Technicians in server rooms need to work on any of sixteen servers from one place in the rack, without a desk or a trolley. The product is a console drawer one rack unit high. It holds a screen, a keyboard with number pad, a pointing device and a sixteen-way switch, stows in the rack, and is drawn out for use.

A server is picked by pressing a key. Each server's lead carries VGA video and PS/2 keyboard and mouse in one 15-contact high-density D plug. The screen must stay at the angle where it is left. A failed console has to come out into the front aisle once its cords are unplugged, while its neighbours keep running. The room is dry, at 10 to 35 °C.

This is a middle-priced product, 4,000 a year. The maker builds sheet-metal electronics enclosures. It folds on press brakes, has no deep-drawing press, and assembles by hand.

| Need | Target or limit |
|---|---|
| Rack, EIA-310, one unit | height 43.65 mm, body 450 mm at most; ears 482.6 mm, holes 465.1 mm apart |
| Rear posts | 600 to 700 mm behind the front ones |
| Depth behind front posts | 700 mm at most |
| Proud of front posts, shut | 40 mm at most |
| Screen | 15 in or more, 1280 x 1024 |
| Screen angle to keys | opens to 100° or more, in front of the rack |
| Hands on front edge, drawer out | 80 N |
| Push on drawer while out | holds 200 N |
| Tug on drawer while shut | holds 200 N |
| Push back on open screen's top edge | 50 N |
| Hand force | 30 N to slide, 50 N to raise screen |
| Mass | 16 kg at most |
| Mains | 100 to 240 V, C14 inlet, 40 W at most |
| Exposed metal | earthed in every position |

---

**What the rack leaves us**

Three loads shape the structure: hands on a drawer that hangs half a metre in front of the posts, a push on the open screen, and a tug on the shut drawer. The rack sets the room.

1. **Width, from the outside in.** Half the opening is 225 mm. The rear bracket's guide ends at 224.5, the side frame's 2 mm web lies at 217.5 to 219.5, and a ball slide takes 13.1. The tray is then 408.8 mm wide, and 390 mm is left between its inner walls for the lid.
2. **Height.** The tray's floor lies at 1 to 2.2 mm, the key tops at 16.3, and the shut lid at 22 to 42.5. The bezel clears the keys by 5.7 mm. Frames, housing, rear cover and hinge covers reach 43 mm. The hinge covers are of 0.8 mm sheet, since 1 mm would bring them to 43.2. At 43.5, the four powder coats on housing and cover, 0.06 mm each, would bring 43.74, which is 0.09 over the limit before any bending error.
3. **Screen.** A 17-inch module is 358.5 mm wide and leaves room for hinge arms. A 19-inch 5:4 picture is 377 mm wide. With the same borders its module needs about 397 mm, more than the 390 there is.

**Where the switch lives**

4. **The switch stays in the rack.** If it rode on the drawer, sixteen server leads would have to flex. In a fixed housing behind the drawer, only three leads cross: display, keys and earth.
5. **Two rows of eight sockets.** Sixteen flanges of 30.8 mm need 493 mm in one row, which is wider than the body. Two stacked boards carry eight ports each, 36 mm apart.
6. **A folding link carries the leads.** Its pivots are 36 mm apart when shut and 586 mm when out. Two arms of 308.5 mm reach 617, so they never pull straight. They are cranked to lie side by side when folded.

**Getting the lid out past the posts**

7. **Full-extension slides.** Bought three-member slides, 35 x 550, travel 550 mm and bring the hinge 200 mm in front of the posts. A two-member slide travels about three quarters of its length. The hinge would then stand only some 60 mm out, and the lid would meet the rack at about 98°, short of the 100° asked.
8. **Slide load.** The whole unit's 14 kg plus 80 N (8 kg) makes 22 kg, against a rating of 25 kg. That rating is for a spread load, though: 25 x 9.81 x 0.275 m = 67 N m. The 80 N at the front edge takes 80 x 0.59 m = 47 of it. The drawer's own moment must be summed against the 20 left, stronger slides chosen if it is more, and the slides tested. The slides' own levers lock the drawer out, with 0.6 mm of play.

**Holding the screen**

9. **Torque inserts.** The display module alone gives 1.45 kg x 9.81 x 0.18 m = 2.6 N m about the hinge. With sheet metal, head and handle, the level lid needs about 6 N m. Two bought inserts of 4.5 N m give 9, and still 7.2 with a fifth worn away. At 120° the lid needs 3 N m, so the open screen stays where it is left; near level, the inserts' tolerance must keep within the 1.2 left. Raising the lid takes (6 + 9) / 0.37 m = 41 N.
10. **End stop at 120°.** A 50 N push at 0.37 m plus 3 N m of lid weight makes 21.5 N m, or 10.8 per side. At the stop's lever of 8.5 mm that is 1.3 kN on the head of an M4 cap screw. The arm's smallest section sees about 240 MPa, which would bend mild sheet, so arms and brackets are C45, which yields at about 340 MPa normalised. A 3 mm doubler of S355 under each bracket spreads the load into the 1.2 mm tray.

**Staying shut**

11. **Catches in the lid's front corners.** A sprung steel bolt on each side passes through a 2 mm strike plate inside the frame, and reaches 3.3 mm beyond its near face. It holds the drawer in and the lid down together. A thumb release beside the handle draws each bolt back 6 mm.
12. **Spring.** Wire of 0.5 mm, 12 coils and a mean diameter of 6 mm give 0.24 N/mm. Pressed 9 to 15 mm, the spring gives 2.2 to 3.6 N.
13. **Tug.** Each bolt takes 100 N, 12.5 mm outside the lid head. Its 8 x 2 mm section sees 1,250 / 21.3 = 59 MPa.
14. **Lid left ajar.** Sloped shoes on the lid head run under the frames' top flanges and press the lid down as the drawer goes in.

**Coming out from the front**

15. **Loose rear brackets.** Each bracket is screwed to a rear post and slides freely in a guide on the frame. With the front screws out, the unit draws forward off the brackets, and its neighbours can keep running. With the posts 700 mm apart, 310 mm of each bracket is still held.

**Power and heat**

16. A fused, switched C14 inlet feeds a 12 V, 50 W supply. The display and its controller take 19 W, and the whole unit about 30 W. There is no fan; vents in the housing's front and rear walls let air through.

**How the pieces are made**

- Housing, cover, tray, rear cover and lid pan: punched steel, folded where needed, powder-coated. The housing's cover screws hold in extruded collars, since 1 mm sheet is too thin for a thread.
- Side frames, guides, strikes, bolts and link arms: blanked on dies. Each is used twice per unit, and one shape serves both places. The dies' cost over 8,000 of each a year is still to be worked out.
- Bezel, tray walls, rear brackets, hinge brackets, hinge arms and hinge covers: laser-cut and bent.
- Deck, lid head, handle and releases: moulded in flame-retardant PC-ABS, with 0.6° of draft and bosses for thread-forming screws.
- Bought: slides, torque inserts, display and its controller, 99-key scissor keyboard, touchpad, supply, inlet and sockets.

**Order of assembly**

1. Press standoffs and studs into the housing; fit supply, inlet and earth leads.
2. Screw strikes and the slides' outer rails to the frames, then the frames to the housing; slide on the rear brackets.
3. Build the lid: pan, arms, boards, head and handle, catches, display, bezel, hinge brackets.
4. Build the tray: the slides' inner rails, keyboard, touchpad, key board and keymat, then the deck, screwed from below. Fit the lid, hinge covers, link and rear cover.
5. Slide the drawer in and screw its link to the housing before the switch boards block the driver.
6. Fit the boards and jackscrews, plug in the leads, and close the cover.

**Check against the brief**

| Target | Verdict |
|---|---|
| Rack height | not shown yet: housing and cover with four coats make 43 + 4 x 0.06 = 43.24 mm, and two bends 0.2 mm out bring 43.64. The hinge covers, on posts on the tray's floor, come to the same. That leaves only 0.01, and thicker coats or worse bends would go over, so coated trial parts and built units are to be measured, and the 43 mm lowered if they do |
| Body, ears, holes | met: 449 mm, or 449.5 with coats and bends, under 450; 482.6 and 465.1 mm |
| Rear posts, 600 to 700 mm | met: the brackets reach 798 mm |
| Depth, 700 mm | met: about 621 mm, to the mains switch |
| Proud of posts, 40 mm | met: 32.5 mm, at the handle |
| Screen, 15 in | met: 17 in, 1280 x 1024 |
| Angle, 100° | met: 120°, but the lid's top is then only 3 mm in front of the posts |
| 80 N on front edge | to be tested: 22 kg in all is under the slides' 25 kg, but the 80 N hangs at the very front, and the moments are still to be summed |
| 200 N push, drawer out | met by rating: 500 N per lock |
| 200 N tug, shut | bolts worked out above; moulded head and handle screws to be tested |
| 50 N on screen | arms' plain section worked out, their notches and the brackets not yet; stop screws and flex of the tray to be tested |
| Sliding, 30 N | to be tested; the catches should add about 10 N, and up to 25 N if they run dry, which leaves the slides 5 N, so the bolts' grease must be specified |
| Raising, 50 N | met: 41 N |
| Mass, 16 kg | met: about 14 kg |
| Mains, 40 W | met: C14 inlet, 100 to 240 V, about 30 W; case temperature in a 35 °C room to be tested |
| Earth | leads bond housing, cover, tray and lid pan, and toothed washers the frames; bezel, small covers and rear brackets rely on their screws, to be tested |

Trade-offs I accept:

- Equipment above with proud handles will stop the lid short of 120°.
- Both catches must be released together, so opening takes two hands.

Still open:

- Nothing holds the unit's rear once it leaves the brackets, so whoever swaps it must carry all 14 kg. The manual, and a label on the deck's front edge, beside the handle and in sight with the drawer shut, call for two people, one at each side, who take its weight before it comes off the brackets. The buyer hasn't yet said whether two people will do; if not, the brackets need a rest for the rear.

design.py (build123d, millimetres) builds the pieces and their assembly, and ends with product, the parts list, where each made piece names the folder of its shop programs. Part 1 of 3:

FILE: design.py
"""1U rack console drawer: 17 inch LCD, keyboard, touchpad and 16-port KVM switch.

x runs back from the rack's front posts, y to the user's left, z up from the underside.
The pieces of the lid are drawn shut, and LID swings them open. Handed pieces are drawn for the left side.
"""
from itertools import pairwise
from math import cos, radians, sin, tan

from build123d import *


# Rack face: EIA-310, one unit
HEIGHT, EAR_Y, RACK_HOLE_Y, RACK_PITCH = 43, 241.3, 232.55, 15.875  # four coats and the bending error come on top
MID = HEIGHT / 2

# Sheet, screws and mouldings
THIN, SHEET, PLATE, HEAVY = 1, 1.2, 2, 2.5
CLEAR_D, SINK_D, COLLAR_H, STANDOFF_D = 3.2, 4.6, 1, 4.2  # for M3
BOSS_D, PILOT_D, DRAFT, ROOT_R = 6, 2.4, 0.6, 0.6
PCB = 1.6
PLAY = 0.25  # between coated sheets that slide together

# Side frames, slides and rear brackets
FRAME_Y, FRAME_LIP_Y, FRAME_STEP = 219.5, 207, 429
FRAME_SEAT_Y, FRAME_END = 203, 612  # beside the housing, the flanges lie under its cover
SLIDE_X, SLIDE_L, STROKE = 22, 550, 550  # right out, the lid leans to its stop in front of the rack
SLIDE_Y, SLIDE_DEEP = FRAME_Y - PLATE, 13.1  # the slides take a side room of 12.7 to 13.5
OUTER_RAIL_X, INNER_RAIL_X = (76, 300, 540), (57, 320, 400)
LOCK_TAB_X, LOCK_PIVOT_X, LOCK_DEEP, LOCK_LIFT, LUG = 90, 210, 9.3, 2.5, (4.5, 8.5)  # the slides' lock-out
GUIDE_X, GUIDE_END, GUIDE_GAP, GUIDE_LIP = 166.5, 600, 2.6, 5
BRACKET_X, BRACKET_Y = GUIDE_X + 1.5, FRAME_Y + SHEET + (GUIDE_GAP + PLATE) / 2
REAR_EAR_X = 578
DEPTH_RANGE = 220  # for racks up to 798 deep

# Tray
TRAY_Y, TRAY_Z, TRAY_END = SLIDE_Y - SLIDE_DEEP, 1, 428
TRAY_FRONT, TRAY_LIP_X = -4, -11
FLOOR_Z, ROOF_Z = TRAY_Z + SHEET, HEIGHT - THIN
WALL_X, WALL_Y, BULKHEAD_X = 19.5, 195, 370
BUMPER_T = 1.5
DECK_Z, DECK_UNDER, DECK_FRONT, DECK_BOW, DECK_END, NOSE_Y = 16, 13.2, -14, 5, 338, 204
FIELD_X, FIELD_Y, FIELD_Z, PALM_X = (-7, 323), 187, 15.5, 84
KEYS_X, KEY_PITCH, ROW_PITCH, KEY_TOP = (105, 226.5), 19.1, 20, 16.3
KEYS_Y = 9 * KEY_PITCH
KEY_ROWS = [[1] * 4 + [5] + [1] * 3, [2] + [1] * 10 + [3], [1.55] + [1] * 11 + [2.45],
            [1.3] + [1] * 12 + [1.7], [0.8] + [1] * 12 + [2.2]]  # widths in pitches, front row first
PAD_X, PAD_Y, PAD_W, PAD_WINDOW_X, PAD_WINDOW_W = (16, 94), 46, 82, (35, 86), 64
PAD_ROOT_L, PAD_ROOT_T = 16, 1.6  # where the buttons flex
PANEL_X, PANEL_Y, FILM, PORT_KEY = (251, 310), 173, 0.5, 11
LABEL_Y, LABEL_Z, LABEL_T = (146, 192), (2.5, 12.5), 0.2  # beside the handle, which would hide it from above
PORT_KEYS = [(x, 31.5 - 16.4 * i) for x in (293, 272) for i in range(8)] + [(271, -101.5 - 14.6 * i) for i in range(4)]
MODULE_Z, KEY_BOARD_Z = TRAY_Z + 8, TRAY_Z + 6  # on standoffs
KEY_BOARD_X, KEY_BOARD_Y, KEY_SWITCH_H = (245, 317), (-170, 106), 1.5

# Hinges
AXIS_X, AXIS_Z, OPEN, OPEN_MOST = 350, 35, 109, 120
HUB_R, HUB_GAP = 6.5, 0.8
BARREL_L, NOSE_D, SHAFT_D, SHAFT_HEX, FLANGE_T = 20, 9, 7, 6, 3  # torque inserts: 2 x 4.5 N m against the lid's 6
ARM_HEX = SHAFT_HEX + 0.04  # broached, with room for the nickel
STOP_D, STOP_LEVER, STOP_SEAT = 7, 8.5, 1  # the head of an M4 cap screw is the stop
DOUBLER_X, DOUBLER_T, BRACKET_FOOT = (270, 369), 3, (319, 154)
LEAN = radians(OPEN_MOST - 90)
STOP_OFFSET = HUB_R + STOP_D / 2 - STOP_SEAT
STOP_X = AXIS_X + STOP_LEVER * sin(LEAN) + STOP_OFFSET * cos(LEAN)
STOP_Z = AXIS_Z + STOP_LEVER * cos(LEAN) - STOP_OFFSET * sin(LEAN)
CAP_X, CAP_Y, CAP_T, POST_H = 339, (144.6, 186.5), 0.8, 40

# Lid
FACE_Z, BACK_Z = 22, 42.5
BEZEL_Z, PAN_Z = FACE_Z + THIN, BACK_Z - THIN  # their inner faces
SCREEN_X, WINDOW, LCD, LCD_SPACER = 170, (273, 340), (296.5, 358.5, 10.5), 10
ARM_Y = LCD[1] / 2 + LCD_SPACER + PLAY
LID_Y = ARM_Y + 2 * (PLAY + THIN)  # outward from the arm: play, bezel, play, pan
UPRIGHT_Y = ARM_Y - PLATE - HUB_GAP
NOTCH_X, TONGUE_X, TONGUE_Y = 331, 365, 142.5
HEAD_X, HEAD_Y, HORN_X, HORN_Y, GAP_X = (-13, 18), 204, -26, (122.5, 130, 143), -7
HEAD_WALL, HEAD_FLOOR_Z, RIM = 2.5, 39.3, 1.5
HANDLE_X, HANDLE_Y, HANDLE_BOW, DOT_PITCH = -8.5, 121.3, 6.5, 4
BOLT_X, BOLT_W, BOLT_Z, BOLT_TRAVEL = 11, 8, 24.2, 6
STRIKE_Y, BITE, RAMP, RAMP_L = SLIDE_Y - PLATE, 3.3, radians(20), 12.5
SHOE_X, SHOE_SLOPE, SHOE_Z = (1, 5, HEAD_X[1]), radians(30), HEIGHT - PLATE - 0.3
SHOE_Y = (HEAD_Y - 1, HEAD_Y + 6.5)
STEM_Y, STEM_T, RELEASE_Z, RELEASE_H = 180, 3, 31.2, 12
RIB_Y, GUIDE_RIB_Y, SPRING_X, SPRING_D, SPRING_WIRE = (151, 190), 112, -3, 6.5, 0.5
SPRING_L, SPRING_FREE = STEM_Y - STEM_T - RIB_Y[0], 35
STRIP_X, STRIP_SIZE, BUTTON_D = 350, (22, 263), 8.4
BUTTONS = [(STRIP_X, 55 - 23.5 * i) for i in range(4)]
JACK, SERVICE_SWITCH = (347.5, -96), (351, -111)
MENU_BOARD_X, MENU_BOARD_Y, MENU_Z, TACT_H = (335, 362), (-119, 73), BACK_Z - 6, 9.5
BUTTON_FLANGE = MENU_Z - PCB - TACT_H - BEZEL_Z - 0.4  # clear of the bezel, so that no switch is held on
DRIVER_AT, DRIVER_SIZE, DRIVER_Z = (265, -70), (70, 130), BACK_Z - 3

# Switch housing
BOX_X, COVER_Y = (431, 614), 215.5
BOX_POST, TOOTHED_T = 16, 0.5  # standoffs reach past the slides to the frames
BOX_Y = SLIDE_Y - TOOTHED_T - BOX_POST + THIN
BOX_LIP = 15
PORTS_Y = [-177 + 36 * i for i in range(8)]
BOARD_X, BOARD_Y, BOARD_Z, STACK = (522, 612.5), (-199, 101), 5, 18
BOARDS_Z = (BOARD_Z, BOARD_Z + PCB + STACK)
SOCKET_H, JACKSCREW_PITCH = 12.5, 25  # DE-15
SOCKET_HOLES = [(BOX_X[1] - 6.33 + 1.9 * row, 2.29 * (2 - i) + (-0.265 if row else 0.88), 1) for row in (-1, 0, 1) for i in range(5)]
SOCKET_HOLES += [(BOX_X[1] - 6.33, s * JACKSCREW_PITCH / 2, CLEAR_D) for s in (1, -1)]  # x, y and size, for pins and pegs
SUPPLY_AT, SUPPLY_SIZE, INLET_Y, EARTH_AT = (497, 157), (99, 82, 30), 168, (575, 118)

# Cable link
LINK_Y, LINK_L, LINK_W, LINK_REACH, LINK_Z = -136, 308, 16, 12, 18
NYLON_T, WAVE_GAP, RIVET_HOLE = 1.2, 0.8, 5.2
PIVOTS_X = (BOX_X[0] - LINK_REACH, BULKHEAD_X + THIN + LINK_REACH)
ARMS_Z = (LINK_Z, LINK_Z + PLATE + NYLON_T)
ELBOW, CRANK = (sum(PIVOTS_X) / 2, LINK_Y + LINK_L), (PIVOTS_X[0] - PIVOTS_X[1]) / 2
TIES_ALONG = (55, 130, 200, 268)
GROMMET_Y, GROMMET_Z, GROMMET_D, LID_GROMMET_D, CLIP_X, CLIP_POST = -161, 27, 20, 8, 465, 20
CLIP_D, CLIP_BAND, CLIP_REACH = 6, 1.2, 11  # tight on the three leads

# Where the cables plug into the boards
POWER_PLUG, STACK_PLUG, DISPLAY_PLUG, KEYS_PLUG = (530, 85), (525.5, -78), (525.5, -108), (525.5, -138)
HOST_PLUG, KEYBOARD_PLUG, PAD_PLUG, MENU_PLUG, UPGRADE_PLUG = (311, 72), (251, 80), (251, 60), (341, -50), (341, -72)

SIDES = (1, -1)
FRONT, REAR, LEFT, RIGHT, UP, DOWN = (-1, 0, 0), (1, 0, 0), (0, 1, 0), (0, -1, 0), (0, 0, 1), (0, 0, -1)
LOW, HIGH = (Align.CENTER, Align.CENTER, Align.MIN), (Align.CENTER, Align.CENTER, Align.MAX)
LID = Pos(AXIS_X, 0, AXIS_Z) * Rot(0, OPEN, 0) * Pos(-AXIS_X, 0, -AXIS_Z)


def seats(way, points):
    """Places for fasteners whose heads look that way."""
    return [Plane(p, z_dir=way).location for p in points]


def both(points):
    """Places on the left side that look outward, and their twins on the right."""
    return [place for s in SIDES for place in seats((0, s, 0), [(x, s * y, z) for x, y, z in points])]


def deeper(places, depth):
    return [p * Pos(0, 0, -depth) for p in places]


def turned(places):
    return [p * Rot(180, 0, 0) for p in places]


def sided(z):
    """A piece as it lies on the left, and turned over for the right."""
    return [Pos(0, 0, z), Pos(0, 0, z) * Rot(180, 0, 0)]


# Fasteners: each list places the screws and the holes that take them
STRIKE_SCREWS = both([(BOLT_X, FRAME_Y, MID + s * 11.5) for s in SIDES])
OUTER_RAIL_SCREWS = turned(both([(x, SLIDE_Y - SHEET, MID) for x in OUTER_RAIL_X]))
INNER_RAIL_SCREWS = both([(x, TRAY_Y + SHEET, MID) for x in INNER_RAIL_X])
GUIDE_SCREWS = both([(x, FRAME_Y + SHEET, MID + s * 9) for x in (580, 594) for s in SIDES])
BOX_POSTS = deeper(GUIDE_SCREWS, SHEET + PLATE + TOOTHED_T + BOX_POST)
COVER_SCREWS = seats(UP, [(x, s * y, HEIGHT) for x, y in ((439, 185), (606, 130)) for s in (-1, 0, 1)])
SEAT_SCREWS = seats(UP, [(x, s * 207.5, HEIGHT) for s in SIDES for x in (440, 564, 606)])
SUPPLY_SCREWS = seats(DOWN, [(SUPPLY_AT[0] + x, SUPPLY_AT[1], 0) for x in (29, -26)])
SUPPLY_HOLES = [Pos(-SUPPLY_AT[0], -SUPPLY_AT[1]) * p for p in SUPPLY_SCREWS]
BOARD_POSTS = seats(UP, [(x, y, 0) for x in (528, 595) for y in (-159, -51, 57)])
SOCKETS = [Plane((BOX_X[1] - THIN, y, z + PCB + SOCKET_H / 2), LEFT, REAR).location for z in BOARDS_Z for y in PORTS_Y]
JACKSCREWS = [p * Pos(s * JACKSCREW_PITCH / 2, 0, THIN) for p in SOCKETS for s in SIDES]
INLET = Plane((BOX_X[1], INLET_Y, MID), UP, REAR).location
LINK_BRACKETS = [Pos(x, LINK_Y, z - NYLON_T) * Rot(0, 0, turn) for x, z, turn in zip(PIVOTS_X, ARMS_Z, (0, 180))]
LINK_HOLES = seats(REAR, [(LINK_REACH + THIN, s * 7, 11) for s in SIDES])
LINK_SCREWS = [bracket * hole for bracket in LINK_BRACKETS for hole in LINK_HOLES]
LINK_ARMS = [Plane((x, LINK_Y, z + PLATE / 2), LEFT, way).location for x, z, way in zip(PIVOTS_X, ARMS_Z, (UP, DOWN))]
LINK_PIVOTS = [Pos(x, LINK_Y, z) for x, z in zip(PIVOTS_X, ARMS_Z)] + [Pos(*ELBOW, ARMS_Z[1])]  # under the upper arm of each joint
LINK_RIVETS = deeper(LINK_PIVOTS, -PLATE - WAVE_GAP)
TIES = [Pos(x, LINK_Y + along, z) * Rot(0, 0, 90) for x, z in zip(PIVOTS_X, ARMS_Z) for along in TIES_ALONG]
GROMMETS = seats(FRONT, [(x, GROMMET_Y, GROMMET_Z) for x in (BOX_X[0], BULKHEAD_X)])
CLIP = Pos(CLIP_X, GROMMET_Y - CLIP_REACH, CLIP_POST)
ROOF_SCREWS = seats(UP, [(422.5, s * 187.5, HEIGHT) for s in SIDES])
FOOT_SCREWS = seats(DOWN, [(BULKHEAD_X + 9, y, TRAY_Z) for y in (-190, -65, 65, 190)])
DECK_SCREWS = seats(DOWN, [(x, y, TRAY_Z) for x, row in ((6, (-175, -30, 175)), (70, (-170, -60, 135)), (240.5, (-170, 0, 170)), (328, (-120, 120)))
                           for y in row])
KEYBOARD_POSTS = seats(UP, [(x, y, TRAY_Z) for x in (99.5, 232) for y in (-150, -20, 130)])
PAD_POSTS = seats(UP, [(x, PAD_Y + s * 46, TRAY_Z) for x in (22, 86) for s in SIDES])
KEY_BOARD_POSTS = seats(UP, [(x, y, TRAY_Z) for x in (251, 311) for y in (-163, -76, 12, 99)])
PAD_PLUNGERS = [Pos(PAD_X[0] + 8, PAD_Y + s * 18, DECK_UNDER) for s in SIDES]
BRACKET_SCREWS = seats(DOWN, [(x, s * y, TRAY_Z) for s in SIDES for x in (326, 361) for y in (161, 174)])
CAP_POSTS = seats(UP, [(344, s * 150, FLOOR_Z) for s in SIDES])
CAP_SCREWS, POST_SCREWS = deeper(CAP_POSTS, -POST_H - CAP_T), turned(deeper(CAP_POSTS, SHEET))
BARRELS = [Plane((AXIS_X, s * (UPRIGHT_Y - HEAVY), AXIS_Z), DOWN, (0, s, 0)).location for s in SIDES]
FLANGE_HOLES = seats(DOWN, [(14, s * 5, -FLANGE_T) for s in SIDES])
BARREL_SCREWS = [barrel * hole for barrel in BARRELS for hole in FLANGE_HOLES]
SHAFT_ENDS = [Plane((AXIS_X, s * ARM_Y, AXIS_Z), REAR, (0, s, 0)).location for s in SIDES]
LID_STOPS = both([(STOP_X, UPRIGHT_Y, STOP_Z)])
ARM_SCREWS = seats(UP, [(x, s * 174, BACK_Z) for s in SIDES for x in (246, 283, 320)])
TOP_SCREWS, TIE_SCREWS = (both([(x, LID_Y, BEZEL_Z + LCD[2] / 2)]) for x in (38, 238))  # the lower pair also ties the hinge arms
SIDE_SCREWS = TOP_SCREWS + TIE_SCREWS
LCD_HOLES = deeper(SIDE_SCREWS, LID_Y - LCD[1] / 2)
FACE_SCREWS = seats(DOWN, [(2.5, 197, FACE_Z), (2.5, -197, FACE_Z), (12.5, 0, FACE_Z)])
HEAD_SCREWS = turned(deeper(FACE_SCREWS, BACK_Z - FACE_Z))
HEAD_SCREWS += seats(UP, [(x, s * y, BACK_Z) for x, y in ((12.5, 196.5), (0.5, 95)) for s in SIDES])
HANDLE_SCREWS = seats(UP, [(-15.5, s * y, BACK_Z) for s in SIDES for y in (80, 110)])
BOLT_HOLES_Y = (STEM_Y - STEM_T / 2, 162)
BOLT_SCREWS = seats(DOWN, [(BOLT_X, s * y, BOLT_Z - PLATE / 2) for s in SIDES for y in BOLT_HOLES_Y])
MENU_POSTS = seats(DOWN, [(STRIP_X, y, BACK_Z) for y in (67, 19.75, -32)] + [(340, -112, BACK_Z)])
DRIVER_POSTS = seats(DOWN, [(DRIVER_AT[0] + a * 30, DRIVER_AT[1] + b * 60, BACK_Z) for a in SIDES for b in SIDES])
LID_GROMMETS = both([(AXIS_X, TONGUE_Y, AXIS_Z - 0.5)])  # on the hinge's axis, so that the leads only twist
TACTS = seats(DOWN, [(x, y, MENU_Z - PCB) for x, y in BUTTONS])

# Earth leads run from stud to stud: cover to housing, housing to tray, tray to lid. Each place looks along its lead
COVER_BOND = [Plane((480, 20, ROOF_Z), LEFT, DOWN).location]
BOX_BONDS = [Plane((x, y, THIN), lead, UP).location for x, y, lead in ((480, 20, LEFT), (490, -112, RIGHT))]
TRAY_BONDS = [Plane((355, s * 112, FLOOR_Z), (0, s, 0), UP).location for s in SIDES[::-1]]
LID_BOND = [Plane((AXIS_X, 100, PAN_Z), LEFT, DOWN).location]


# ---------------------------------------------------------------- features that many pieces share

def box(xs, ys, zs, mode=Mode.ADD):
    """A block between two values on each axis."""
    with Locations(tuple(sum(v) / 2 for v in (xs, ys, zs))):
        Box(*[abs(b - a) for a, b in (xs, ys, zs)], mode=mode)


def patch(xs, ys, r=0, mode=Mode.ADD):
    """A rectangle between two values on each axis, with corners of radius r."""
    size = abs(xs[1] - xs[0]), abs(ys[1] - ys[0])
    with Locations((sum(xs) / 2, sum(ys) / 2)):
        RectangleRounded(*size, r, mode=mode) if r else Rectangle(*size, mode=mode)


def pm(v):
    return -v, v


def bent(axis, span, t, *points, r=None):
    """Sheet with bends along an axis. One face runs through the points, and the metal lies to their left."""
    plane = {"x": Plane.YZ.offset(span[0]), "y": Plane.XZ.offset(-span[1]), "z": Plane.XY.offset(span[0])}[axis]
    near = [Vector(p) for p in points]
    left = [(b - a).normalized().rotate(Axis.Z, 90) for a, b in pairwise(near)]
    far = [p + (m + n) * (t / (1 + m.dot(n))) for p, m, n in zip(near, left[:1] + left, left + left[-1:])]
    with BuildSketch(plane) as section:
        Polygon(*near, *far[::-1], align=None)
        for p, q, m, n in zip(near[1:], far[1:], left, left[1:]):
            outer, inner = (p, q) if m.cross(n).Z > 0 else (q, p)
            fillet(section.vertices().sort_by_distance(inner)[0], r or t)
            fillet(section.vertices().sort_by_distance(outer)[0], (r or t) + t)
    extrude(section.sketch, span[1] - span[0], dir=plane.z_dir)


def holes(places, d, depth):
    with Locations(*places):
        Cylinder(d / 2, depth, align=HIGH, mode=Mode.SUBTRACT)


def countersinks(places, t):
    """For M3 screws with small flat heads."""
    with Locations(*places):
        Cone(CLEAR_D / 2, SINK_D / 2, (SINK_D - CLEAR_D) / 2, align=HIGH, mode=Mode.SUBTRACT)
    holes(places, CLEAR_D, t)


def collars(places, t, d=3):
    """Extruded and tapped holes."""
    with Locations(*places):
        Cylinder((d + t) / 2, t + COLLAR_H, align=HIGH)
    holes(places, d, t + COLLAR_H)


def bosses(places, depth):
    """Moulded bosses for thread-forming screws, widening from their mouths."""
    with Locations(*places):
        Cone(BOSS_D / 2 + depth * radians(DRAFT), BOSS_D / 2, depth, align=HIGH)
        Cone(PILOT_D / 2 - depth * radians(DRAFT) / 2, PILOT_D / 2 + depth * radians(DRAFT) / 2, depth, align=HIGH, mode=Mode.SUBTRACT)


def rounded(sketch, corners):
    """Rounds the corners of a sketch that are given with a radius."""
    for x, y, *r in corners:
        if r:
            fillet(sketch.vertices().sort_by_distance((x, y))[0], *r)


def outline(*corners):
    """A face from its corners: (x, y), or (x, y, radius)."""
    points = [c[:2] for c in corners]
    clockwise = sum((x1 - x0) * (y1 + y0) for (x0, y0), (x1, y1) in pairwise(points + points[:1])) > 0
    with BuildSketch() as face:
        Polygon(*(points[::-1] if clockwise else points), align=None)
        rounded(face, corners)
    return face.sketch


def symmetric(*half):
    return outline(*half, *[(x, -y, *r) for x, y, *r in half[::-1]])


def ear(x, start):
    """A rack ear with three slots, EIA-310."""
    with BuildSketch(Plane.YZ.offset(x)) as face:
        patch((start, EAR_Y), pm(MID))
        fillet(face.vertices().group_by(Axis.X)[-1], 1.5)
    extrude(face.sketch, PLATE)
    with BuildSketch(Plane.YZ.offset(x)) as slots:
        with Locations((RACK_HOLE_Y, 0)), GridLocations(0, RACK_PITCH, 1, 3):
            SlotOverall(10, 6.8)
    extrude(slots.sketch, PLATE, mode=Mode.SUBTRACT)


def left_side(places):
    """The places on the left side, about the middle of the height."""
    return [Pos(0, 0, -MID) * p for p in places if p.position.Y > 0]


# ---------------------------------------------------------------- frame

def make_side_frame():
    web, seat = MID - 2 * PLATE, MID - THIN
    with BuildPart() as frame:
        bent("x", (3, FRAME_STEP), PLATE, (FRAME_LIP_Y, -MID), (FRAME_Y, -MID), (FRAME_Y, MID), (FRAME_LIP_Y, MID))
        bent("x", (FRAME_STEP + 4, FRAME_END), PLATE, (FRAME_SEAT_Y, -seat), (FRAME_Y, -seat), (FRAME_Y, seat), (FRAME_SEAT_Y, seat), r=1)
        box((FRAME_STEP, FRAME_STEP + 4), (SLIDE_Y, FRAME_Y), pm(web))
        bent("z", pm(web), PLATE, (3, FRAME_Y), (0, FRAME_Y), (0, FRAME_Y + 3))
        ear(-PLATE, FRAME_Y + 2.5)
        with BuildSketch(Plane.XZ.offset(-FRAME_Y)):
            with Locations((BOLT_X, 0)):
                SlotOverall(15, BOLT_W + 2, rotation=90)  # clears the bolt's tip
        extrude(amount=PLATE, mode=Mode.SUBTRACT)
        countersinks(left_side(STRIKE_SCREWS), PLATE)
        holes(left_side(OUTER_RAIL_SCREWS), 4, SHEET + PLATE)  # tapped M4
        holes(left_side(GUIDE_SCREWS), CLEAR_D, SHEET + PLATE)
        for side in sided(0):
            holes([side * Pos(0, 0, -MID) * p for p in SEAT_SCREWS], 3, THIN + PLATE)  # tapped M3
    return frame.part

def make_strike():
    with BuildPart() as strike:
        with BuildSketch(Plane.XZ):
            patch((2.5, SLIDE_X - 0.5), (4.5, HEIGHT - 4.5), 2)
            with Locations((BOLT_X + 1.4, BOLT_Z)):
                SlotOverall(BOLT_W + 4, 6.5, mode=Mode.SUBTRACT)
            with Locations(*[(p.position.X, p.position.Z) for p in STRIKE_SCREWS[:2]]):
                Circle(1.5, mode=Mode.SUBTRACT)  # tapped M3
        extrude(amount=PLATE / 2, both=True)
    return strike.part

def make_guide():
    """Both edges are hemmed over the rear bracket."""
    deep = GUIDE_GAP + 2 * SHEET
    with BuildPart() as guide:
        with BuildSketch(Plane.YZ.offset(GUIDE_X)):
            with Locations((FRAME_Y + deep / 2, 0)):
                SlotOverall(HEIGHT, deep, rotation=90)
                SlotOverall(HEIGHT - 2 * SHEET, GUIDE_GAP, rotation=90, mode=Mode.SUBTRACT)
            patch((FRAME_Y + deep / 2, FRAME_Y + deep), pm(MID - GUIDE_LIP), mode=Mode.SUBTRACT)
        extrude(amount=GUIDE_END - GUIDE_X)
        countersinks(left_side(GUIDE_SCREWS), SHEET)
    return guide.part


def make_rear_bracket():
    """It stays on the rear post, and the unit slides on and off it from the front."""
    with BuildPart() as bracket:
        bent("z", pm(MID - GUIDE_LIP - 0.5), PLATE, (REAR_EAR_X, BRACKET_Y + 3), (REAR_EAR_X, BRACKET_Y), (REAR_EAR_X - 4, BRACKET_Y), r=1)
        box((BRACKET_X, REAR_EAR_X - 3), (BRACKET_Y - PLATE, BRACKET_Y), pm(MID - 2.1))
        ear(REAR_EAR_X, BRACKET_Y + 2)
        holes(seats(LEFT, [(BRACKET_X + 13, BRACKET_Y, 0)]), 3, PLATE)
    return bracket.part


def rail(height, web, lip, start):
    """One member of a 35 mm ball slide: x along it, z away from the frame."""
    edge = [(height / 2, lip), (height / 2, web), (-height / 2, web), (-height / 2, lip)]
    bent("x", (start, SLIDE_L), SHEET, *(edge if web > lip else edge[::-1]), r=0.3)


def ball_rows(y, start, length, d, mode):
    with Locations(*seats(REAR, [(start, s * y, 7.6) for s in SIDES])):
        Cylinder(d / 2, length, align=LOW, mode=mode)


def rail_holes(xs, d):
    holes([Pos(x - SLIDE_X, 0, SLIDE_DEEP) for x in xs], d, SLIDE_DEEP)


def make_outer_rail():
    with BuildPart() as member:
        rail(35, 0, 10, 0)
        ball_rows(15.25, 0, SLIDE_L, 3.3, Mode.SUBTRACT)
        rail_holes(OUTER_RAIL_X, 4.5)
    return member.part


def make_middle_rail():
    with BuildPart() as member:
        rail(28, 3.2, 10.2, 1)
        ball_rows(15.25, 0.55 * SLIDE_L, 0.42 * SLIDE_L, 3.2, Mode.ADD)  # caged balls
        ball_rows(11.75, 0.03 * SLIDE_L, 0.42 * SLIDE_L, 3.2, Mode.ADD)
        rail_holes(OUTER_RAIL_X, 10)
        for s in SIDES:  # the lock lever drops in front of the upper lug
            box((1, 5), [s * y for y in LUG], (4, LOCK_DEEP + 1.5))
    return member.part


def make_inner_rail():
    with BuildPart() as member:
        rail(21, SLIDE_DEEP, 5.6, 0)
        ball_rows(11.75, 0, SLIDE_L, 3.3, Mode.SUBTRACT)
        rail_holes(INNER_RAIL_X, 4.5)
        with Locations((LOCK_PIVOT_X - SLIDE_X, 0, LOCK_DEEP - 2)):
            Cylinder(1.5, SLIDE_DEEP - LOCK_DEEP + 1, align=LOW)
            Cylinder(3, 0.8, align=LOW)
    return member.part


def make_lock_lever():
    """Right out, its nose butts on the middle rail's lug until a finger lifts the tab. The middle rail's own pawl is undrawn."""
    nose, top = SLIDE_X + 1 + STROKE / 2 - 0.3, LUG[1] - 1
    with BuildPart() as lever:
        with BuildSketch(Plane.XZ):
            add(outline((LOCK_TAB_X, -3), (LOCK_PIVOT_X, -3), (nose, 0), (nose, top), (nose - 2, top), (nose - 14, 3), (LOCK_TAB_X, 3)))
            with Locations((LOCK_PIVOT_X, 0)):
                Circle(1.55, mode=Mode.SUBTRACT)
        extrude(amount=PLATE / 2, both=True)
        box((LOCK_TAB_X, LOCK_TAB_X + 20), pm(2.3), pm(3))
    return lever.part


# ---------------------------------------------------------------- switch housing and cable link

def make_housing():
    """It lies between the slides. The rear lip runs on over the inlet, and stiffens the wall against the cord."""
    (front, rear), side = BOX_X, BOX_Y - 2 * THIN
    with BuildPart() as housing:
        bent("x", (front + 2 * THIN, rear - 2 * THIN), THIN, (-BOX_Y, ROOF_Z), (-BOX_Y, 0), (BOX_Y, 0), (BOX_Y, ROOF_Z))
        bent("y", pm(side), THIN, (front + BOX_LIP, ROOF_Z), (front, ROOF_Z), (front, 0), (rear, 0), (rear, ROOF_Z), (rear - BOX_LIP, ROOF_Z))
        collars(deeper(COVER_SCREWS, THIN), THIN)
        countersinks(SUPPLY_SCREWS + LINK_SCREWS[:2], THIN)
        holes(turned(BOX_POSTS + BOARD_POSTS), STANDOFF_D, THIN)
        holes([Pos(*EARTH_AT, THIN)] + BOX_BONDS, 4, THIN)
        holes(deeper([CLIP], CLIP_POST - THIN), 7.1, THIN)
        holes(GROMMETS[:1], GROMMET_D, THIN)
        holes(JACKSCREWS, CLEAR_D, THIN)
        with BuildSketch(*[Plane(p) for p in SOCKETS]):
            add(d_shape(21.2, 11.4))  # IEC 60807-3, shell E, rear mounting: 20.5 x 11.4 over the rounds
        extrude(amount=THIN, mode=Mode.SUBTRACT)
        with BuildSketch(Plane(INLET)):
            Rectangle(27.5, 47.5)
        extrude(amount=-THIN, mode=Mode.SUBTRACT)
        for x, y, count in ((front, SUPPLY_AT[1], 10), (rear - THIN, 118, 5)):  # vents
            with BuildSketch(Plane.YZ.offset(x)):
                with Locations((y, MID)), GridLocations(7, 7, count, 4):
                    Circle(2)
            extrude(amount=THIN, mode=Mode.SUBTRACT)
    return housing.part


def make_housing_cover():
    with BuildPart() as cover:
        box(BOX_X, pm(COVER_Y), (ROOF_Z, HEIGHT))
        countersinks(COVER_SCREWS + SEAT_SCREWS, THIN)
        holes(COVER_BOND, 4, THIN)
    return cover.part


def board(xs, ys, posts, leads=()):
    """Bare, with the holes for its screws and for the leads (x, y, size) of the parts that are drawn."""
    with BuildPart() as card:
        with BuildSketch():
            patch(xs, ys, 2)
        extrude(amount=PCB)
        holes([Pos(x, y, PCB) for x, y in posts], CLEAR_D, PCB)
        for size in {d for _, _, d in leads}:
            holes([Pos(x, y, PCB) for x, y, d in leads if d == size], size, PCB)
    return card.part


def plan(places):
    return [(p.position.X, p.position.Y) for p in places]


def make_switch_board():
    return board(BOARD_X, BOARD_Y, plan(BOARD_POSTS), [(x, port + y, d) for port in PORTS_Y for x, y, d in SOCKET_HOLES])


def d_shape(w, h):
    return outline(*[(a * (w / 2 - (b < 0) * h / 6), b * h / 2, 2) for a, b in ((1, 1), (-1, 1), (-1, -1), (1, -1))])


def make_socket():
    """DE-15 high-density socket, right-angled; its flange lies on z = 0."""
    with BuildPart() as socket:
        Box(30.8, SOCKET_H, 9, align=HIGH)
        extrude(d_shape(16.9, 8), 6)
        holes([Pos(s * JACKSCREW_PITCH / 2, 0) for s in SIDES], 2.84, 6)
        holes([Pos(2.29 * (i - 2) + (0.57 if row else -0.57), 1.98 * row, 6) for i in range(5) for row in (-1, 0, 1)], 1.1, 4)
    return socket.part


def make_supply():
    length, width, height = SUPPLY_SIZE
    with BuildPart() as supply:
        Box(length, width, 5, align=LOW)
        box((-length / 2, length / 2 - 17), pm(width / 2), (0, height))
        box((length / 2 - 17, length / 2 - 2), (-38.75, 10.25), (0, 17))  # terminals: L, N, earth, minus, plus
        with Locations((length / 2 - 9.5, -14.25, 0)):
            with GridLocations(0, 9.5, 1, 6):
                Box(15, 1.5, 25, align=LOW)
            with GridLocations(0, 9.5, 1, 5):
                Cylinder(3.3, 19.5, align=LOW)
        with Locations((-8.5, 0, height)), GridLocations(10, 10, 6, 6):
            Cylinder(2.5, 2, mode=Mode.SUBTRACT)
        holes(SUPPLY_HOLES, 3, 4)
    return supply.part


INLET_TABS = {"live": (-7, -15.5), "neutral": (7, -15.5), "earth": (0, -11.5),
              "live in": (-4, 10.5), "live out": (-4, 17.5), "neutral in": (4, 10.5), "neutral out": (4, 17.5)}


def make_inlet():
    """IEC 60320 C14, with fuse drawer and two-pole switch."""
    with BuildPart() as inlet:
        with BuildSketch():
            RectangleRounded(31, 51.5, 2)
        extrude(amount=3)
        with BuildSketch():
            RectangleRounded(27.1, 47.1, 2.3)
        extrude(amount=-24)
        extrude(Pos(0, -13.5, 3) * outline((-12.2, -8.2), (12.2, -8.2), (12.2, 3.2), (7.2, 8.2), (-7.2, 8.2), (-12.2, 3.2)), -18, mode=Mode.SUBTRACT)
        for pin, length in (("live", 14), ("neutral", 14), ("earth", 17)):
            with Locations((*INLET_TABS[pin], -15)):
                Box(2, 4, length, align=LOW)
        with Locations(*[(*at, -24) for at in INLET_TABS.values()]):
            Box(0.8, 4.8, 8, align=HIGH)
        box(pm(9.6), (7.5, 20.5), (-6, 3), Mode.SUBTRACT)  # the rocker's well
        with BuildSketch(Plane.XZ):  # snaps
            Polygon((13.25, -1.1), (13.25, -8), (14.5, -1.1), align=None)
            mirror(about=Plane.YZ)
        extrude(amount=4, both=True)
        with BuildSketch(Plane.XY.offset(3)):  # fuse drawer
            Rectangle(24, 8)
            Rectangle(23, 7, mode=Mode.SUBTRACT)
        extrude(amount=-1.5, mode=Mode.SUBTRACT)
    return inlet.part


def make_rocker():
    with BuildPart() as rocker:
        with BuildSketch(Plane.XZ):
            Polygon((-8.2, -3), (8.2, -3), (8.8, 3.2), (0, 1.8), (-8.8, 3.2), align=None)
        extrude(amount=6.3, both=True)
    return rocker.part


def make_link_bracket():
    with BuildPart() as bracket:
        bent("y", pm(12), PLATE, (-LINK_W / 2, -PLATE), (LINK_REACH, -PLATE), (LINK_REACH, 17))
        holes([Pos()], RIVET_HOLE, PLATE)
        holes(LINK_HOLES, 3, THIN + PLATE)  # tapped M3
    return bracket.part


def make_link_arm():
    """Cranked, so that the folded arms lie side by side and the cables on them turn in a wide loop."""
    knee = (TIES_ALONG[-1] + 10, 0)
    with BuildPart() as arm:
        with BuildSketch():
            for start, end in ((Vector(), Vector(knee)), (Vector(knee), Vector(LINK_L, CRANK))):
                SlotCenterPoint((start + end) / 2, end, LINK_W)
            with Locations((0, 0), (LINK_L, CRANK)):
                Circle(RIVET_HOLE / 2, mode=Mode.SUBTRACT)
        extrude(amount=PLATE / 2, both=True)
    return arm.part


# ---------------------------------------------------------------- tray

def make_tray():
    tab, lip = TRAY_END - 22, DECK_UNDER - SHEET - 0.3
    with BuildPart() as tray:
        bent("x", (WALL_X + 1.5, tab - 2), SHEET, (-TRAY_Y, ROOF_Z), (-TRAY_Y, TRAY_Z), (TRAY_Y, TRAY_Z), (TRAY_Y, ROOF_Z))
        bent("x", (tab - 2, tab), SHEET, (-TRAY_Y, ROOF_Z - 4), (-TRAY_Y, TRAY_Z), (TRAY_Y, TRAY_Z), (TRAY_Y, ROOF_Z - 4))
        bent("x", (tab, TRAY_END), SHEET, (-181, ROOF_Z), (-TRAY_Y, ROOF_Z), (-TRAY_Y, TRAY_Z), (TRAY_Y, TRAY_Z), (TRAY_Y, ROOF_Z), (181, ROOF_Z))
        bent("y", pm(194), SHEET, (TRAY_LIP_X, lip), (TRAY_FRONT, lip), (TRAY_FRONT, TRAY_Z), (WALL_X + 1.5, TRAY_Z))  # carries the palm rest
        collars(deeper(INNER_RAIL_SCREWS, SHEET), SHEET, 4)
        collars(deeper(ROOF_SCREWS, THIN), SHEET)
        countersinks(DECK_SCREWS + FOOT_SCREWS + BRACKET_SCREWS + POST_SCREWS, SHEET)
        holes(turned(KEYBOARD_POSTS + PAD_POSTS + KEY_BOARD_POSTS), STANDOFF_D, SHEET)
        holes(TRAY_BONDS, 4, SHEET)
    return tray.part


def make_left_wall():
    """The top edge of its front flange carries a bumper."""
    start, foot_end = WALL_X + 3 * THIN, DOUBLER_X[0] - 4
    with BuildPart() as wall:
        bent("x", (start, BULKHEAD_X - 0.5), THIN, (TRAY_Y, HEIGHT), (WALL_Y, HEIGHT), (WALL_Y, FLOOR_Z + DOUBLER_T + 0.6))
        bent("x", (start, foot_end), THIN, (WALL_Y - 12, FLOOR_Z), (WALL_Y + THIN, FLOOR_Z), (WALL_Y + THIN, MID))  # spot-welded foot
        bent("z", (FLOOR_Z + 2.5, PAN_Z - BUMPER_T), THIN, (WALL_X, TRAY_Y), (WALL_X, WALL_Y), (start + 1, WALL_Y))
    return wall.part


def make_right_wall():
    return mirror(make_left_wall(), Plane.XZ)


def make_bumper():
    """The shut lid rests on it."""
    with BuildPart() as bumper:
        box(pm(1.5 * THIN), pm(2.5), (-6, 0))
        box(pm(THIN / 2), pm(2.5), (-6, -BUMPER_T), Mode.SUBTRACT)
    return bumper.part


def make_rear_cover():
    with BuildPart() as cover:
        bent("y", pm(TRAY_Y - 4), THIN, (TRAY_END, HEIGHT), (BULKHEAD_X, HEIGHT), (BULKHEAD_X, FLOOR_Z), (BULKHEAD_X + 15, FLOOR_Z))
        box((BULKHEAD_X + 2.5, TRAY_END), pm(TRAY_Y), (ROOF_Z, HEIGHT))
        countersinks(ROOF_SCREWS + LINK_SCREWS[2:], THIN)
        collars(deeper(FOOT_SCREWS, SHEET), THIN)
        holes(GROMMETS[1:], GROMMET_D, THIN)
    return cover.part


def deck_face(inset):
    side, nose, front, step = WALL_Y - 0.8 - inset, NOSE_Y - inset, DECK_FRONT + inset, WALL_X - 0.5 - inset
    with BuildSketch() as face:
        with BuildLine():
            ThreePointArc((front, nose), (front - DECK_BOW, 0), (front, -nose))
            Polyline((front, -nose), (step, -nose), (step, -side), (DECK_END - inset, -side),
                     (DECK_END - inset, side), (step, side), (step, nose), (front, nose))
        make_face()
        rounded(face, [(front, s * nose, 8 - inset) for s in SIDES])
    return face.sketch


def port_key(grow=0):
    half = PORT_KEY / 2 + grow
    return symmetric((half, half, 1 + grow), (-half, half, 4.5 + grow))


def make_deck():
    window = (KEYS_X[0] - 0.5, KEYS_X[1] + 0.5)
    with BuildPart() as deck:
        extrude(Pos(0, 0, DECK_UNDER) * deck_face(0), TRAY_Z - DECK_UNDER, taper=DRAFT)
        with BuildPart(mode=Mode.SUBTRACT) as hollow:
            extrude(Pos(0, 0, TRAY_Z) * deck_face(2), DECK_UNDER - TRAY_Z, taper=DRAFT)
            fillet(hollow.faces().sort_by(Axis.Z)[-1].edges(), ROOT_R)
        extrude(Pos(0, 0, DECK_UNDER) * deck_face(0), DECK_Z - DECK_UNDER)
        fillet(deck.faces().sort_by(Axis.Z)[-1].edges().filter_by(lambda e: e.center().X < WALL_X - 1), 1.5)
        box((WALL_X - 5, DECK_END), pm(NOSE_Y), (0, FLOOR_Z + 1.5), Mode.SUBTRACT)  # over the walls' feet
        box((DOUBLER_X[0] - 3, DECK_END), pm(NOSE_Y), (0, 10.5), Mode.SUBTRACT)  # over doublers, hinge brackets and cable
        bosses(deeper(DECK_SCREWS, SHEET), DECK_UNDER - FLOOR_Z)
        with BuildSketch(Plane.XY.offset(FIELD_Z)):
            patch(FIELD_X, pm(FIELD_Y), 10)
        extrude(amount=DECK_Z - FIELD_Z, mode=Mode.SUBTRACT)
        box((PALM_X - 0.5, PALM_X + 0.5), pm(FIELD_Y), (FIELD_Z - 0.4, DECK_Z), Mode.SUBTRACT)  # seam of the palm rest
        with BuildSketch(Plane.XY.offset(FIELD_Z - FILM)):
            patch((PANEL_X[0] - 0.3, PANEL_X[1] + 0.3), pm(PANEL_Y + 0.3), 2.3)
        extrude(amount=FILM, mode=Mode.SUBTRACT)
        with BuildSketch(Plane.XY.offset(DECK_UNDER)):
            patch(window, pm(KEYS_Y + 0.5), 1)
            patch((PAD_X[0] - 0.4, PAD_X[1] + 0.4), (PAD_Y - PAD_W / 2 - 0.4, PAD_Y + PAD_W / 2 + 0.4), 10.4)
            with Locations(*PORT_KEYS):
                add(port_key(0.3))
        extrude(amount=DECK_Z - DECK_UNDER, mode=Mode.SUBTRACT)
        with BuildSketch(Plane.YZ.offset(window[0])):  # the well slopes at both ends
            with Locations((0, FIELD_Z)):
                Trapezoid(2 * KEYS_Y + 11, 1.3, 15, rotation=180, align=(Align.CENTER, Align.MIN))
        extrude(amount=window[1] - window[0], mode=Mode.SUBTRACT)
    return deck.part


def key_cells():
    """Each key's front and rear x, and its left and right edge in pitches from the keyboard's left end."""
    front, rear = KEYS_X
    first, pad_row = front + 8, (rear - front) / 6
    rows = [(first + i * ROW_PITCH, first + (i + 1) * ROW_PITCH, row) for i, row in enumerate(KEY_ROWS)]
    rows.append((first + 5 * ROW_PITCH, rear, [15 / 17] * 17))
    cells = [(a, b, sum(row[:i]), sum(row[:i + 1])) for a, b, row in rows for i in range(len(row))]
    cells += [(front, front + 14, i, i + 1) for i in (12, 13, 14)] + [(front + 14, first + ROW_PITCH, 13, 14)]
    cells += [(front + i * pad_row, front + (i + 1) * pad_row, k, k + 1) for i in range(1, 6) for k in (15, 16, 17)]
    return cells + [(front, front + pad_row, 15, 16), (front, front + pad_row, 16, 18)]


def make_keyboard():
    front, rear = KEYS_X
    with BuildPart() as keyboard:
        box((front - 9.5, rear + 9.5), pm(KEYS_Y + 2), (MODULE_Z, MODULE_Z + THIN))
        box(KEYS_X, pm(KEYS_Y), (MODULE_Z, DECK_UNDER))
        for xs, a, b in (((front + 0.6, front + 7.2), 0, 12), ((front + 14.6, front + 27.4), 12, 13), ((front + 14.6, front + 27.4), 14, 15)):
            box(xs, (KEYS_Y - a * KEY_PITCH - 0.6, KEYS_Y - b * KEY_PITCH + 0.6), (DECK_UNDER, FIELD_Z - 0.5))  # fillers
        with BuildSketch(Plane.XY.offset(DECK_UNDER)):
            for x0, x1, a, b in key_cells():
                patch((x0 + 0.5, x1 - 0.5), (KEYS_Y - a * KEY_PITCH - 0.5, KEYS_Y - b * KEY_PITCH + 0.5))
        extrude(amount=KEY_TOP - DECK_UNDER, taper=22)
        holes(deeper(KEYBOARD_POSTS, TRAY_Z - MODULE_Z - THIN), CLEAR_D, THIN)
    return keyboard.part

def make_touchpad():
    with BuildPart() as pad:
        box((PAD_X[0] - 2, PAD_X[1]), (PAD_Y - 51, PAD_Y + 51), (MODULE_Z, MODULE_Z + THIN))
        box((PAD_WINDOW_X[0], PAD_X[1] - 2), (PAD_Y - PAD_W / 2 + 2, PAD_Y + PAD_W / 2 - 2), (MODULE_Z, DECK_UNDER))
        with Locations(*deeper(PAD_PLUNGERS, 1)):
            Box(6, 6, DECK_UNDER - MODULE_Z - 1, align=HIGH)  # click switches
        holes(PAD_PLUNGERS, 3.3, 2.5)
        holes(deeper(PAD_POSTS, TRAY_Z - MODULE_Z - THIN), CLEAR_D, THIN)
    return pad.part


def make_pad_plunger():
    with BuildPart() as plunger:
        Cylinder(1.5, 2, align=HIGH)
    return plunger.part

def make_surround():
    """The two halves of its front band flex as mouse buttons."""
    thick = 2.6
    with BuildPart() as surround:
        with BuildSketch(Plane.XY.offset(DECK_UNDER)):
            patch(PAD_X, (PAD_Y - PAD_W / 2, PAD_Y + PAD_W / 2), 10)
            patch(PAD_WINDOW_X, (PAD_Y - PAD_WINDOW_W / 2, PAD_Y + PAD_WINDOW_W / 2), 3, Mode.SUBTRACT)
        extrude(amount=thick)
        top = surround.faces().sort_by(Axis.Z)[-1]
        chamfer(top.inner_wires()[0].edges(), 1.2)
        fillet(surround.faces().sort_by(Axis.Z)[-1].outer_wire().edges(), 0.6)
        box((PAD_X[0], PAD_WINDOW_X[0]), (PAD_Y - 0.5, PAD_Y + 0.5), (0, DECK_Z), Mode.SUBTRACT)
        box((PAD_WINDOW_X[0], PAD_WINDOW_X[0] + PAD_ROOT_L), (PAD_Y - PAD_W, PAD_Y + PAD_W), (0, DECK_UNDER + thick - PAD_ROOT_T), Mode.SUBTRACT)
    return surround.part


def make_port_panel():
    with BuildPart() as panel:
        with BuildSketch(Plane.XY.offset(FIELD_Z - FILM)):
            patch(PANEL_X, pm(PANEL_Y), 2)
            with Locations(*PORT_KEYS):
                add(port_key(0.25), mode=Mode.SUBTRACT)
        extrude(amount=FILM)
    return panel.part


def make_lifting_label():
    """On the deck's front edge, it calls for two people to swap the unit."""
    with BuildPart() as label:
        extrude(Pos(0, 0, DECK_UNDER) * deck_face(-LABEL_T), TRAY_Z - DECK_UNDER, taper=DRAFT)
        box((DECK_FRONT - DECK_BOW - 1, DECK_FRONT), LABEL_Y, LABEL_Z, Mode.INTERSECT)
        extrude(Pos(0, 0, DECK_UNDER) * deck_face(0), TRAY_Z - DECK_UNDER, taper=DRAFT, mode=Mode.SUBTRACT)
    return label.part


def make_keymat():
    foot, xs, ys = KEY_BOARD_Z + PCB, (260, 304), (-157, 43)
    with BuildPart() as mat:
        with BuildSketch(Plane.XY.offset(foot)):
            patch(xs, ys, 3)
        extrude(amount=DECK_UNDER - foot)
        with BuildSketch(Plane.XY.offset(foot)):
            patch((xs[0] + 2, xs[1] - 2), (ys[0] + 2, ys[1] - 2), 1)
        extrude(amount=DECK_UNDER - foot - 1, mode=Mode.SUBTRACT)
        with BuildSketch(Plane.XY.offset(DECK_UNDER)):
            with Locations(*PORT_KEYS):
                add(port_key())
        extrude(amount=DECK_Z - DECK_UNDER)
        with BuildSketch(Plane.XY.offset(DECK_UNDER)):  # baffles keep each lamp's light under its own key
            with Locations(*[(x, y - 7.3) for x, y in PORT_KEYS[:-1]]):
                Rectangle(22, 1.2)
            patch((281.5, 283), (ys[0] + 1, ys[1] - 1))
        extrude(amount=foot + 0.6 - DECK_UNDER)
        with Locations(*[(x, y, DECK_UNDER) for x, y in PORT_KEYS]):
            Cylinder(1.5, DECK_UNDER - foot - KEY_SWITCH_H - 0.25, align=HIGH)  # stands over its switch
    return mat.part


def make_key_board():
    return board(KEY_BOARD_X, KEY_BOARD_Y, plan(KEY_BOARD_POSTS))


# ---------------------------------------------------------------- hinges

def make_doubler():
    """Spot-welded to the tray's floor, it leads the hinge's moment out to the side wall."""
    (front, rear), (toe, inner), outer = DOUBLER_X, BRACKET_FOOT, TRAY_Y - 2 * SHEET - 0.4
    with BuildPart() as doubler:
        extrude(outline((front, outer, 2), (front, outer - 26, 2), (toe - 1, outer - 26, 5), (toe - 1, inner, 2), (rear, inner, 2), (rear, outer, 2)),
                DOUBLER_T / 2, both=True)
        holes([Pos(x, y, DOUBLER_T / 2) for x, y in plan(BRACKET_SCREWS[:4])], 4, DOUBLER_T)
    return doubler.part


def make_left_hinge_bracket():
    (toe, inner), front, foot, r = BRACKET_FOOT, CAP_X + 1.5, FLOOR_Z + DOUBLER_T, 4
    with BuildPart() as bracket:
        bent("x", (front, BULKHEAD_X - 1.5), HEAVY, (inner, foot), (UPRIGHT_Y, foot), (UPRIGHT_Y, AXIS_Z + HUB_R + 0.3), r=r)
        box((toe, front), (inner, UPRIGHT_Y - HEAVY - r - 1), (foot, foot + HEAVY))
        holes(BRACKET_SCREWS[:4], 3, SHEET + DOUBLER_T + HEAVY)  # tapped M3
        holes(LID_STOPS[:1] + BARREL_SCREWS[:2], 4, FLANGE_T + HEAVY)  # tapped M4
        holes(turned(BARRELS[:1]), NOSE_D + 0.1, HEAVY)
    return bracket.part


def make_right_hinge_bracket():
    return mirror(make_left_hinge_bracket(), Plane.XZ)


def make_left_hinge_arm():
    """A seat in its back edge meets the stop when the lid is fully open."""
    start, end, face, r = TIE_SCREWS[0].position.X - 8, NOTCH_X - 4, BEZEL_Z + 1.2, 3
    flat, hub, back = PAN_Z - PLATE - r, AXIS_X + HUB_R, AXIS_Z + HUB_R
    with BuildPart() as arm:
        bent("x", (start, end), PLATE, (ARM_Y, face), (ARM_Y, PAN_Z), (ARM_Y - 22, PAN_Z), r=r)
        with BuildSketch(Plane.XZ.offset(-ARM_Y)):
            add(outline((end - 2, face), (hub, face, HUB_R), (hub, back, HUB_R), (end + 3, back),
                        (end + 3, flat - 1, 0.9), (end, flat - 1, 0.9), (end, flat), (end - 2, flat)))
            with Locations((AXIS_X - STOP_LEVER, AXIS_Z + STOP_OFFSET)):
                Circle(STOP_D / 2, mode=Mode.SUBTRACT)
            with Locations((AXIS_X, AXIS_Z)):
                RegularPolygon(ARM_HEX / 2, 6, major_radius=False, mode=Mode.SUBTRACT)
        extrude(amount=PLATE)
        holes(ARM_SCREWS[:3], 3, THIN + PLATE)  # tapped M3
        holes(TIE_SCREWS[:1], CLEAR_D, LID_Y - ARM_Y + PLATE)
    return arm.part


def make_right_hinge_arm():
    return mirror(make_left_hinge_arm(), Plane.XZ)


def make_barrel():
    """The torque insert's body: its nose sits in the bracket, and its flange lies on z = 0."""
    with BuildPart() as barrel:
        with BuildSketch():
            patch((0, 18.5), pm(9.5), 2)
        extrude(amount=-FLANGE_T)
        Cylinder(HUB_R, BARREL_L, align=HIGH)
        Cylinder(NOSE_D / 2, HEAVY, align=LOW)
        holes([Pos(0, 0, HEAVY)], SHAFT_D + 0.05, BARREL_L)  # the friction clips are undrawn
        holes(FLANGE_HOLES, 4.2, FLANGE_T)
    return barrel.part


def make_shaft():
    """Its nut, on z = 0, clamps the arm to a collar, and the hexagon drives it."""
    with BuildPart() as shaft:
        with Locations((0, 0, -PLATE)):
            Cylinder(SHAFT_D / 2, BARREL_L, align=HIGH)
            Cylinder(NOSE_D / 2 - 0.1, HUB_GAP - 0.1, align=HIGH)
            Cylinder(3, PLATE + 4, align=LOW)  # M6
        with BuildSketch(Plane.XY.offset(-PLATE)):
            RegularPolygon(SHAFT_HEX / 2, 6, major_radius=False)
        extrude(amount=PLATE - 0.3)
    return shaft.part


def make_left_hinge_cover():
    top = FLOOR_Z + POST_H + CAP_T
    with BuildPart() as cover:
        bent("y", CAP_Y, CAP_T, (BULKHEAD_X - 0.3, top), (CAP_X, top), (CAP_X, DECK_Z + 0.3))
        countersinks(CAP_SCREWS[:1], CAP_T)
    return cover.part


def make_right_hinge_cover():
    return mirror(make_left_hinge_cover(), Plane.XZ)


# ---------------------------------------------------------------- lid

def make_lid_pan():
    """The corners behind the head land on the bumpers as the lid shuts."""
    start, inner = WALL_X + 4, LID_Y - 2.75
    with BuildPart() as pan:
        bent("x", (start, NOTCH_X), THIN, (LID_Y, FACE_Z), (LID_Y, BACK_Z), (-LID_Y, BACK_Z), (-LID_Y, FACE_Z))
        bent("x", (NOTCH_X + 2, TONGUE_X - 2), THIN, (TONGUE_Y, FACE_Z), (TONGUE_Y, BACK_Z), (-TONGUE_Y, BACK_Z), (-TONGUE_Y, FACE_Z))
        bent("y", pm(TONGUE_Y - 2.75), THIN, (TONGUE_X, FACE_Z), (TONGUE_X, BACK_Z), (NOTCH_X, BACK_Z))
        with BuildSketch(Plane.XY.offset(PAN_Z)):  # over the head, with two lugs for the handle
            add(symmetric((start, inner), (start - 2, inner), (start - 2, HEAD_Y - RIM), (GAP_X, HEAD_Y - RIM), (GAP_X, 116),
                          (-20.5, 116, 3), (-20.5, 74, 3), (GAP_X, 74)))
        extrude(amount=THIN)
        countersinks(SIDE_SCREWS + ARM_SCREWS + HEAD_SCREWS + HANDLE_SCREWS, THIN)
        holes(turned(MENU_POSTS + DRIVER_POSTS), STANDOFF_D, THIN)
        holes(LID_BOND, 4, THIN)
        holes(LID_GROMMETS, LID_GROMMET_D, THIN)
        for s in SIDES:  # the leads slip in sideways, with their plugs on
            box((AXIS_X - 2.5, AXIS_X + 2.5), (s * (TONGUE_Y - THIN), s * TONGUE_Y), (FACE_Z, AXIS_Z), Mode.SUBTRACT)
    return pan.part


def head_face(inset):
    (front, rear), (gap, tip, root) = HEAD_X, HORN_Y
    return symmetric((GAP_X + inset, gap + inset, 3 + inset), (HORN_X + inset, gap + inset, 3 - inset),
                     (HORN_X + inset, tip - 0.4 * inset, 8 - inset), (front + inset, root - 0.4 * inset, 14 + inset),
                     (front + inset, HEAD_Y - inset, 5 - inset), (rear - inset, HEAD_Y - inset))


def strip_openings(play):
    with BuildSketch() as openings:
        with Locations(*BUTTONS):
            Circle(BUTTON_D / 2 + play)
        with Locations(JACK):
            Circle(4 + play)
        with Locations(SERVICE_SWITCH):
            RectangleRounded(4 + 2 * play, 9 + 2 * play, 1)
    return openings.sketch


def make_bezel():
    side, start, notch = LID_Y - THIN - PLAY, HEAD_X[1] + 1.5, (TONGUE_Y + 0.8, ARM_Y - PLATE - 0.75)
    with BuildPart() as bezel:
        bent("x", (start, NOTCH_X - 2), THIN, (-side, 36), (-side, FACE_Z), (side, FACE_Z), (side, 36))
        bent("y", pm(TONGUE_Y - 1.2), THIN, (NOTCH_X - 3, FACE_Z), (TONGUE_X - THIN - PLAY, FACE_Z), (TONGUE_X - THIN - PLAY, 34))
        for span in (notch, (-notch[1], -notch[0])):
            bent("y", span, THIN, (NOTCH_X - 3, FACE_Z), (NOTCH_X, FACE_Z), (NOTCH_X, PAN_Z - 0.5))
        with BuildSketch(Plane.XY.offset(FACE_Z)):
            add(head_face(RIM))
            patch((0, start), pm(side - 2.75))
        extrude(amount=THIN)
        with BuildSketch(Plane.XY.offset(FACE_Z)):
            with Locations((SCREEN_X, 0)):
                RectangleRounded(*WINDOW, 1)
            add(strip_openings(0.25))
        extrude(amount=THIN, mode=Mode.SUBTRACT)
        countersinks(FACE_SCREWS, THIN)
        holes(deeper(SIDE_SCREWS, THIN + PLAY), 3.4, THIN)
    return bezel.part


def make_menu_strip():
    with BuildPart() as strip:
        with BuildSketch(Plane.XY.offset(FACE_Z)):
            with Locations((STRIP_X, 0)):
                SlotOverall(*STRIP_SIZE[::-1], rotation=90)
            add(strip_openings(0.4), mode=Mode.SUBTRACT)
        extrude(amount=-FILM)
    return strip.part


def gate(xs, ys, depth):
    """A notch in the head's walls and ribs, open toward the bezel."""
    with BuildSketch(Plane.XY.offset(FACE_Z)) as notch:
        patch(xs, ys)
    extrude(notch.sketch, depth - FACE_Z, taper=DRAFT, mode=Mode.SUBTRACT)
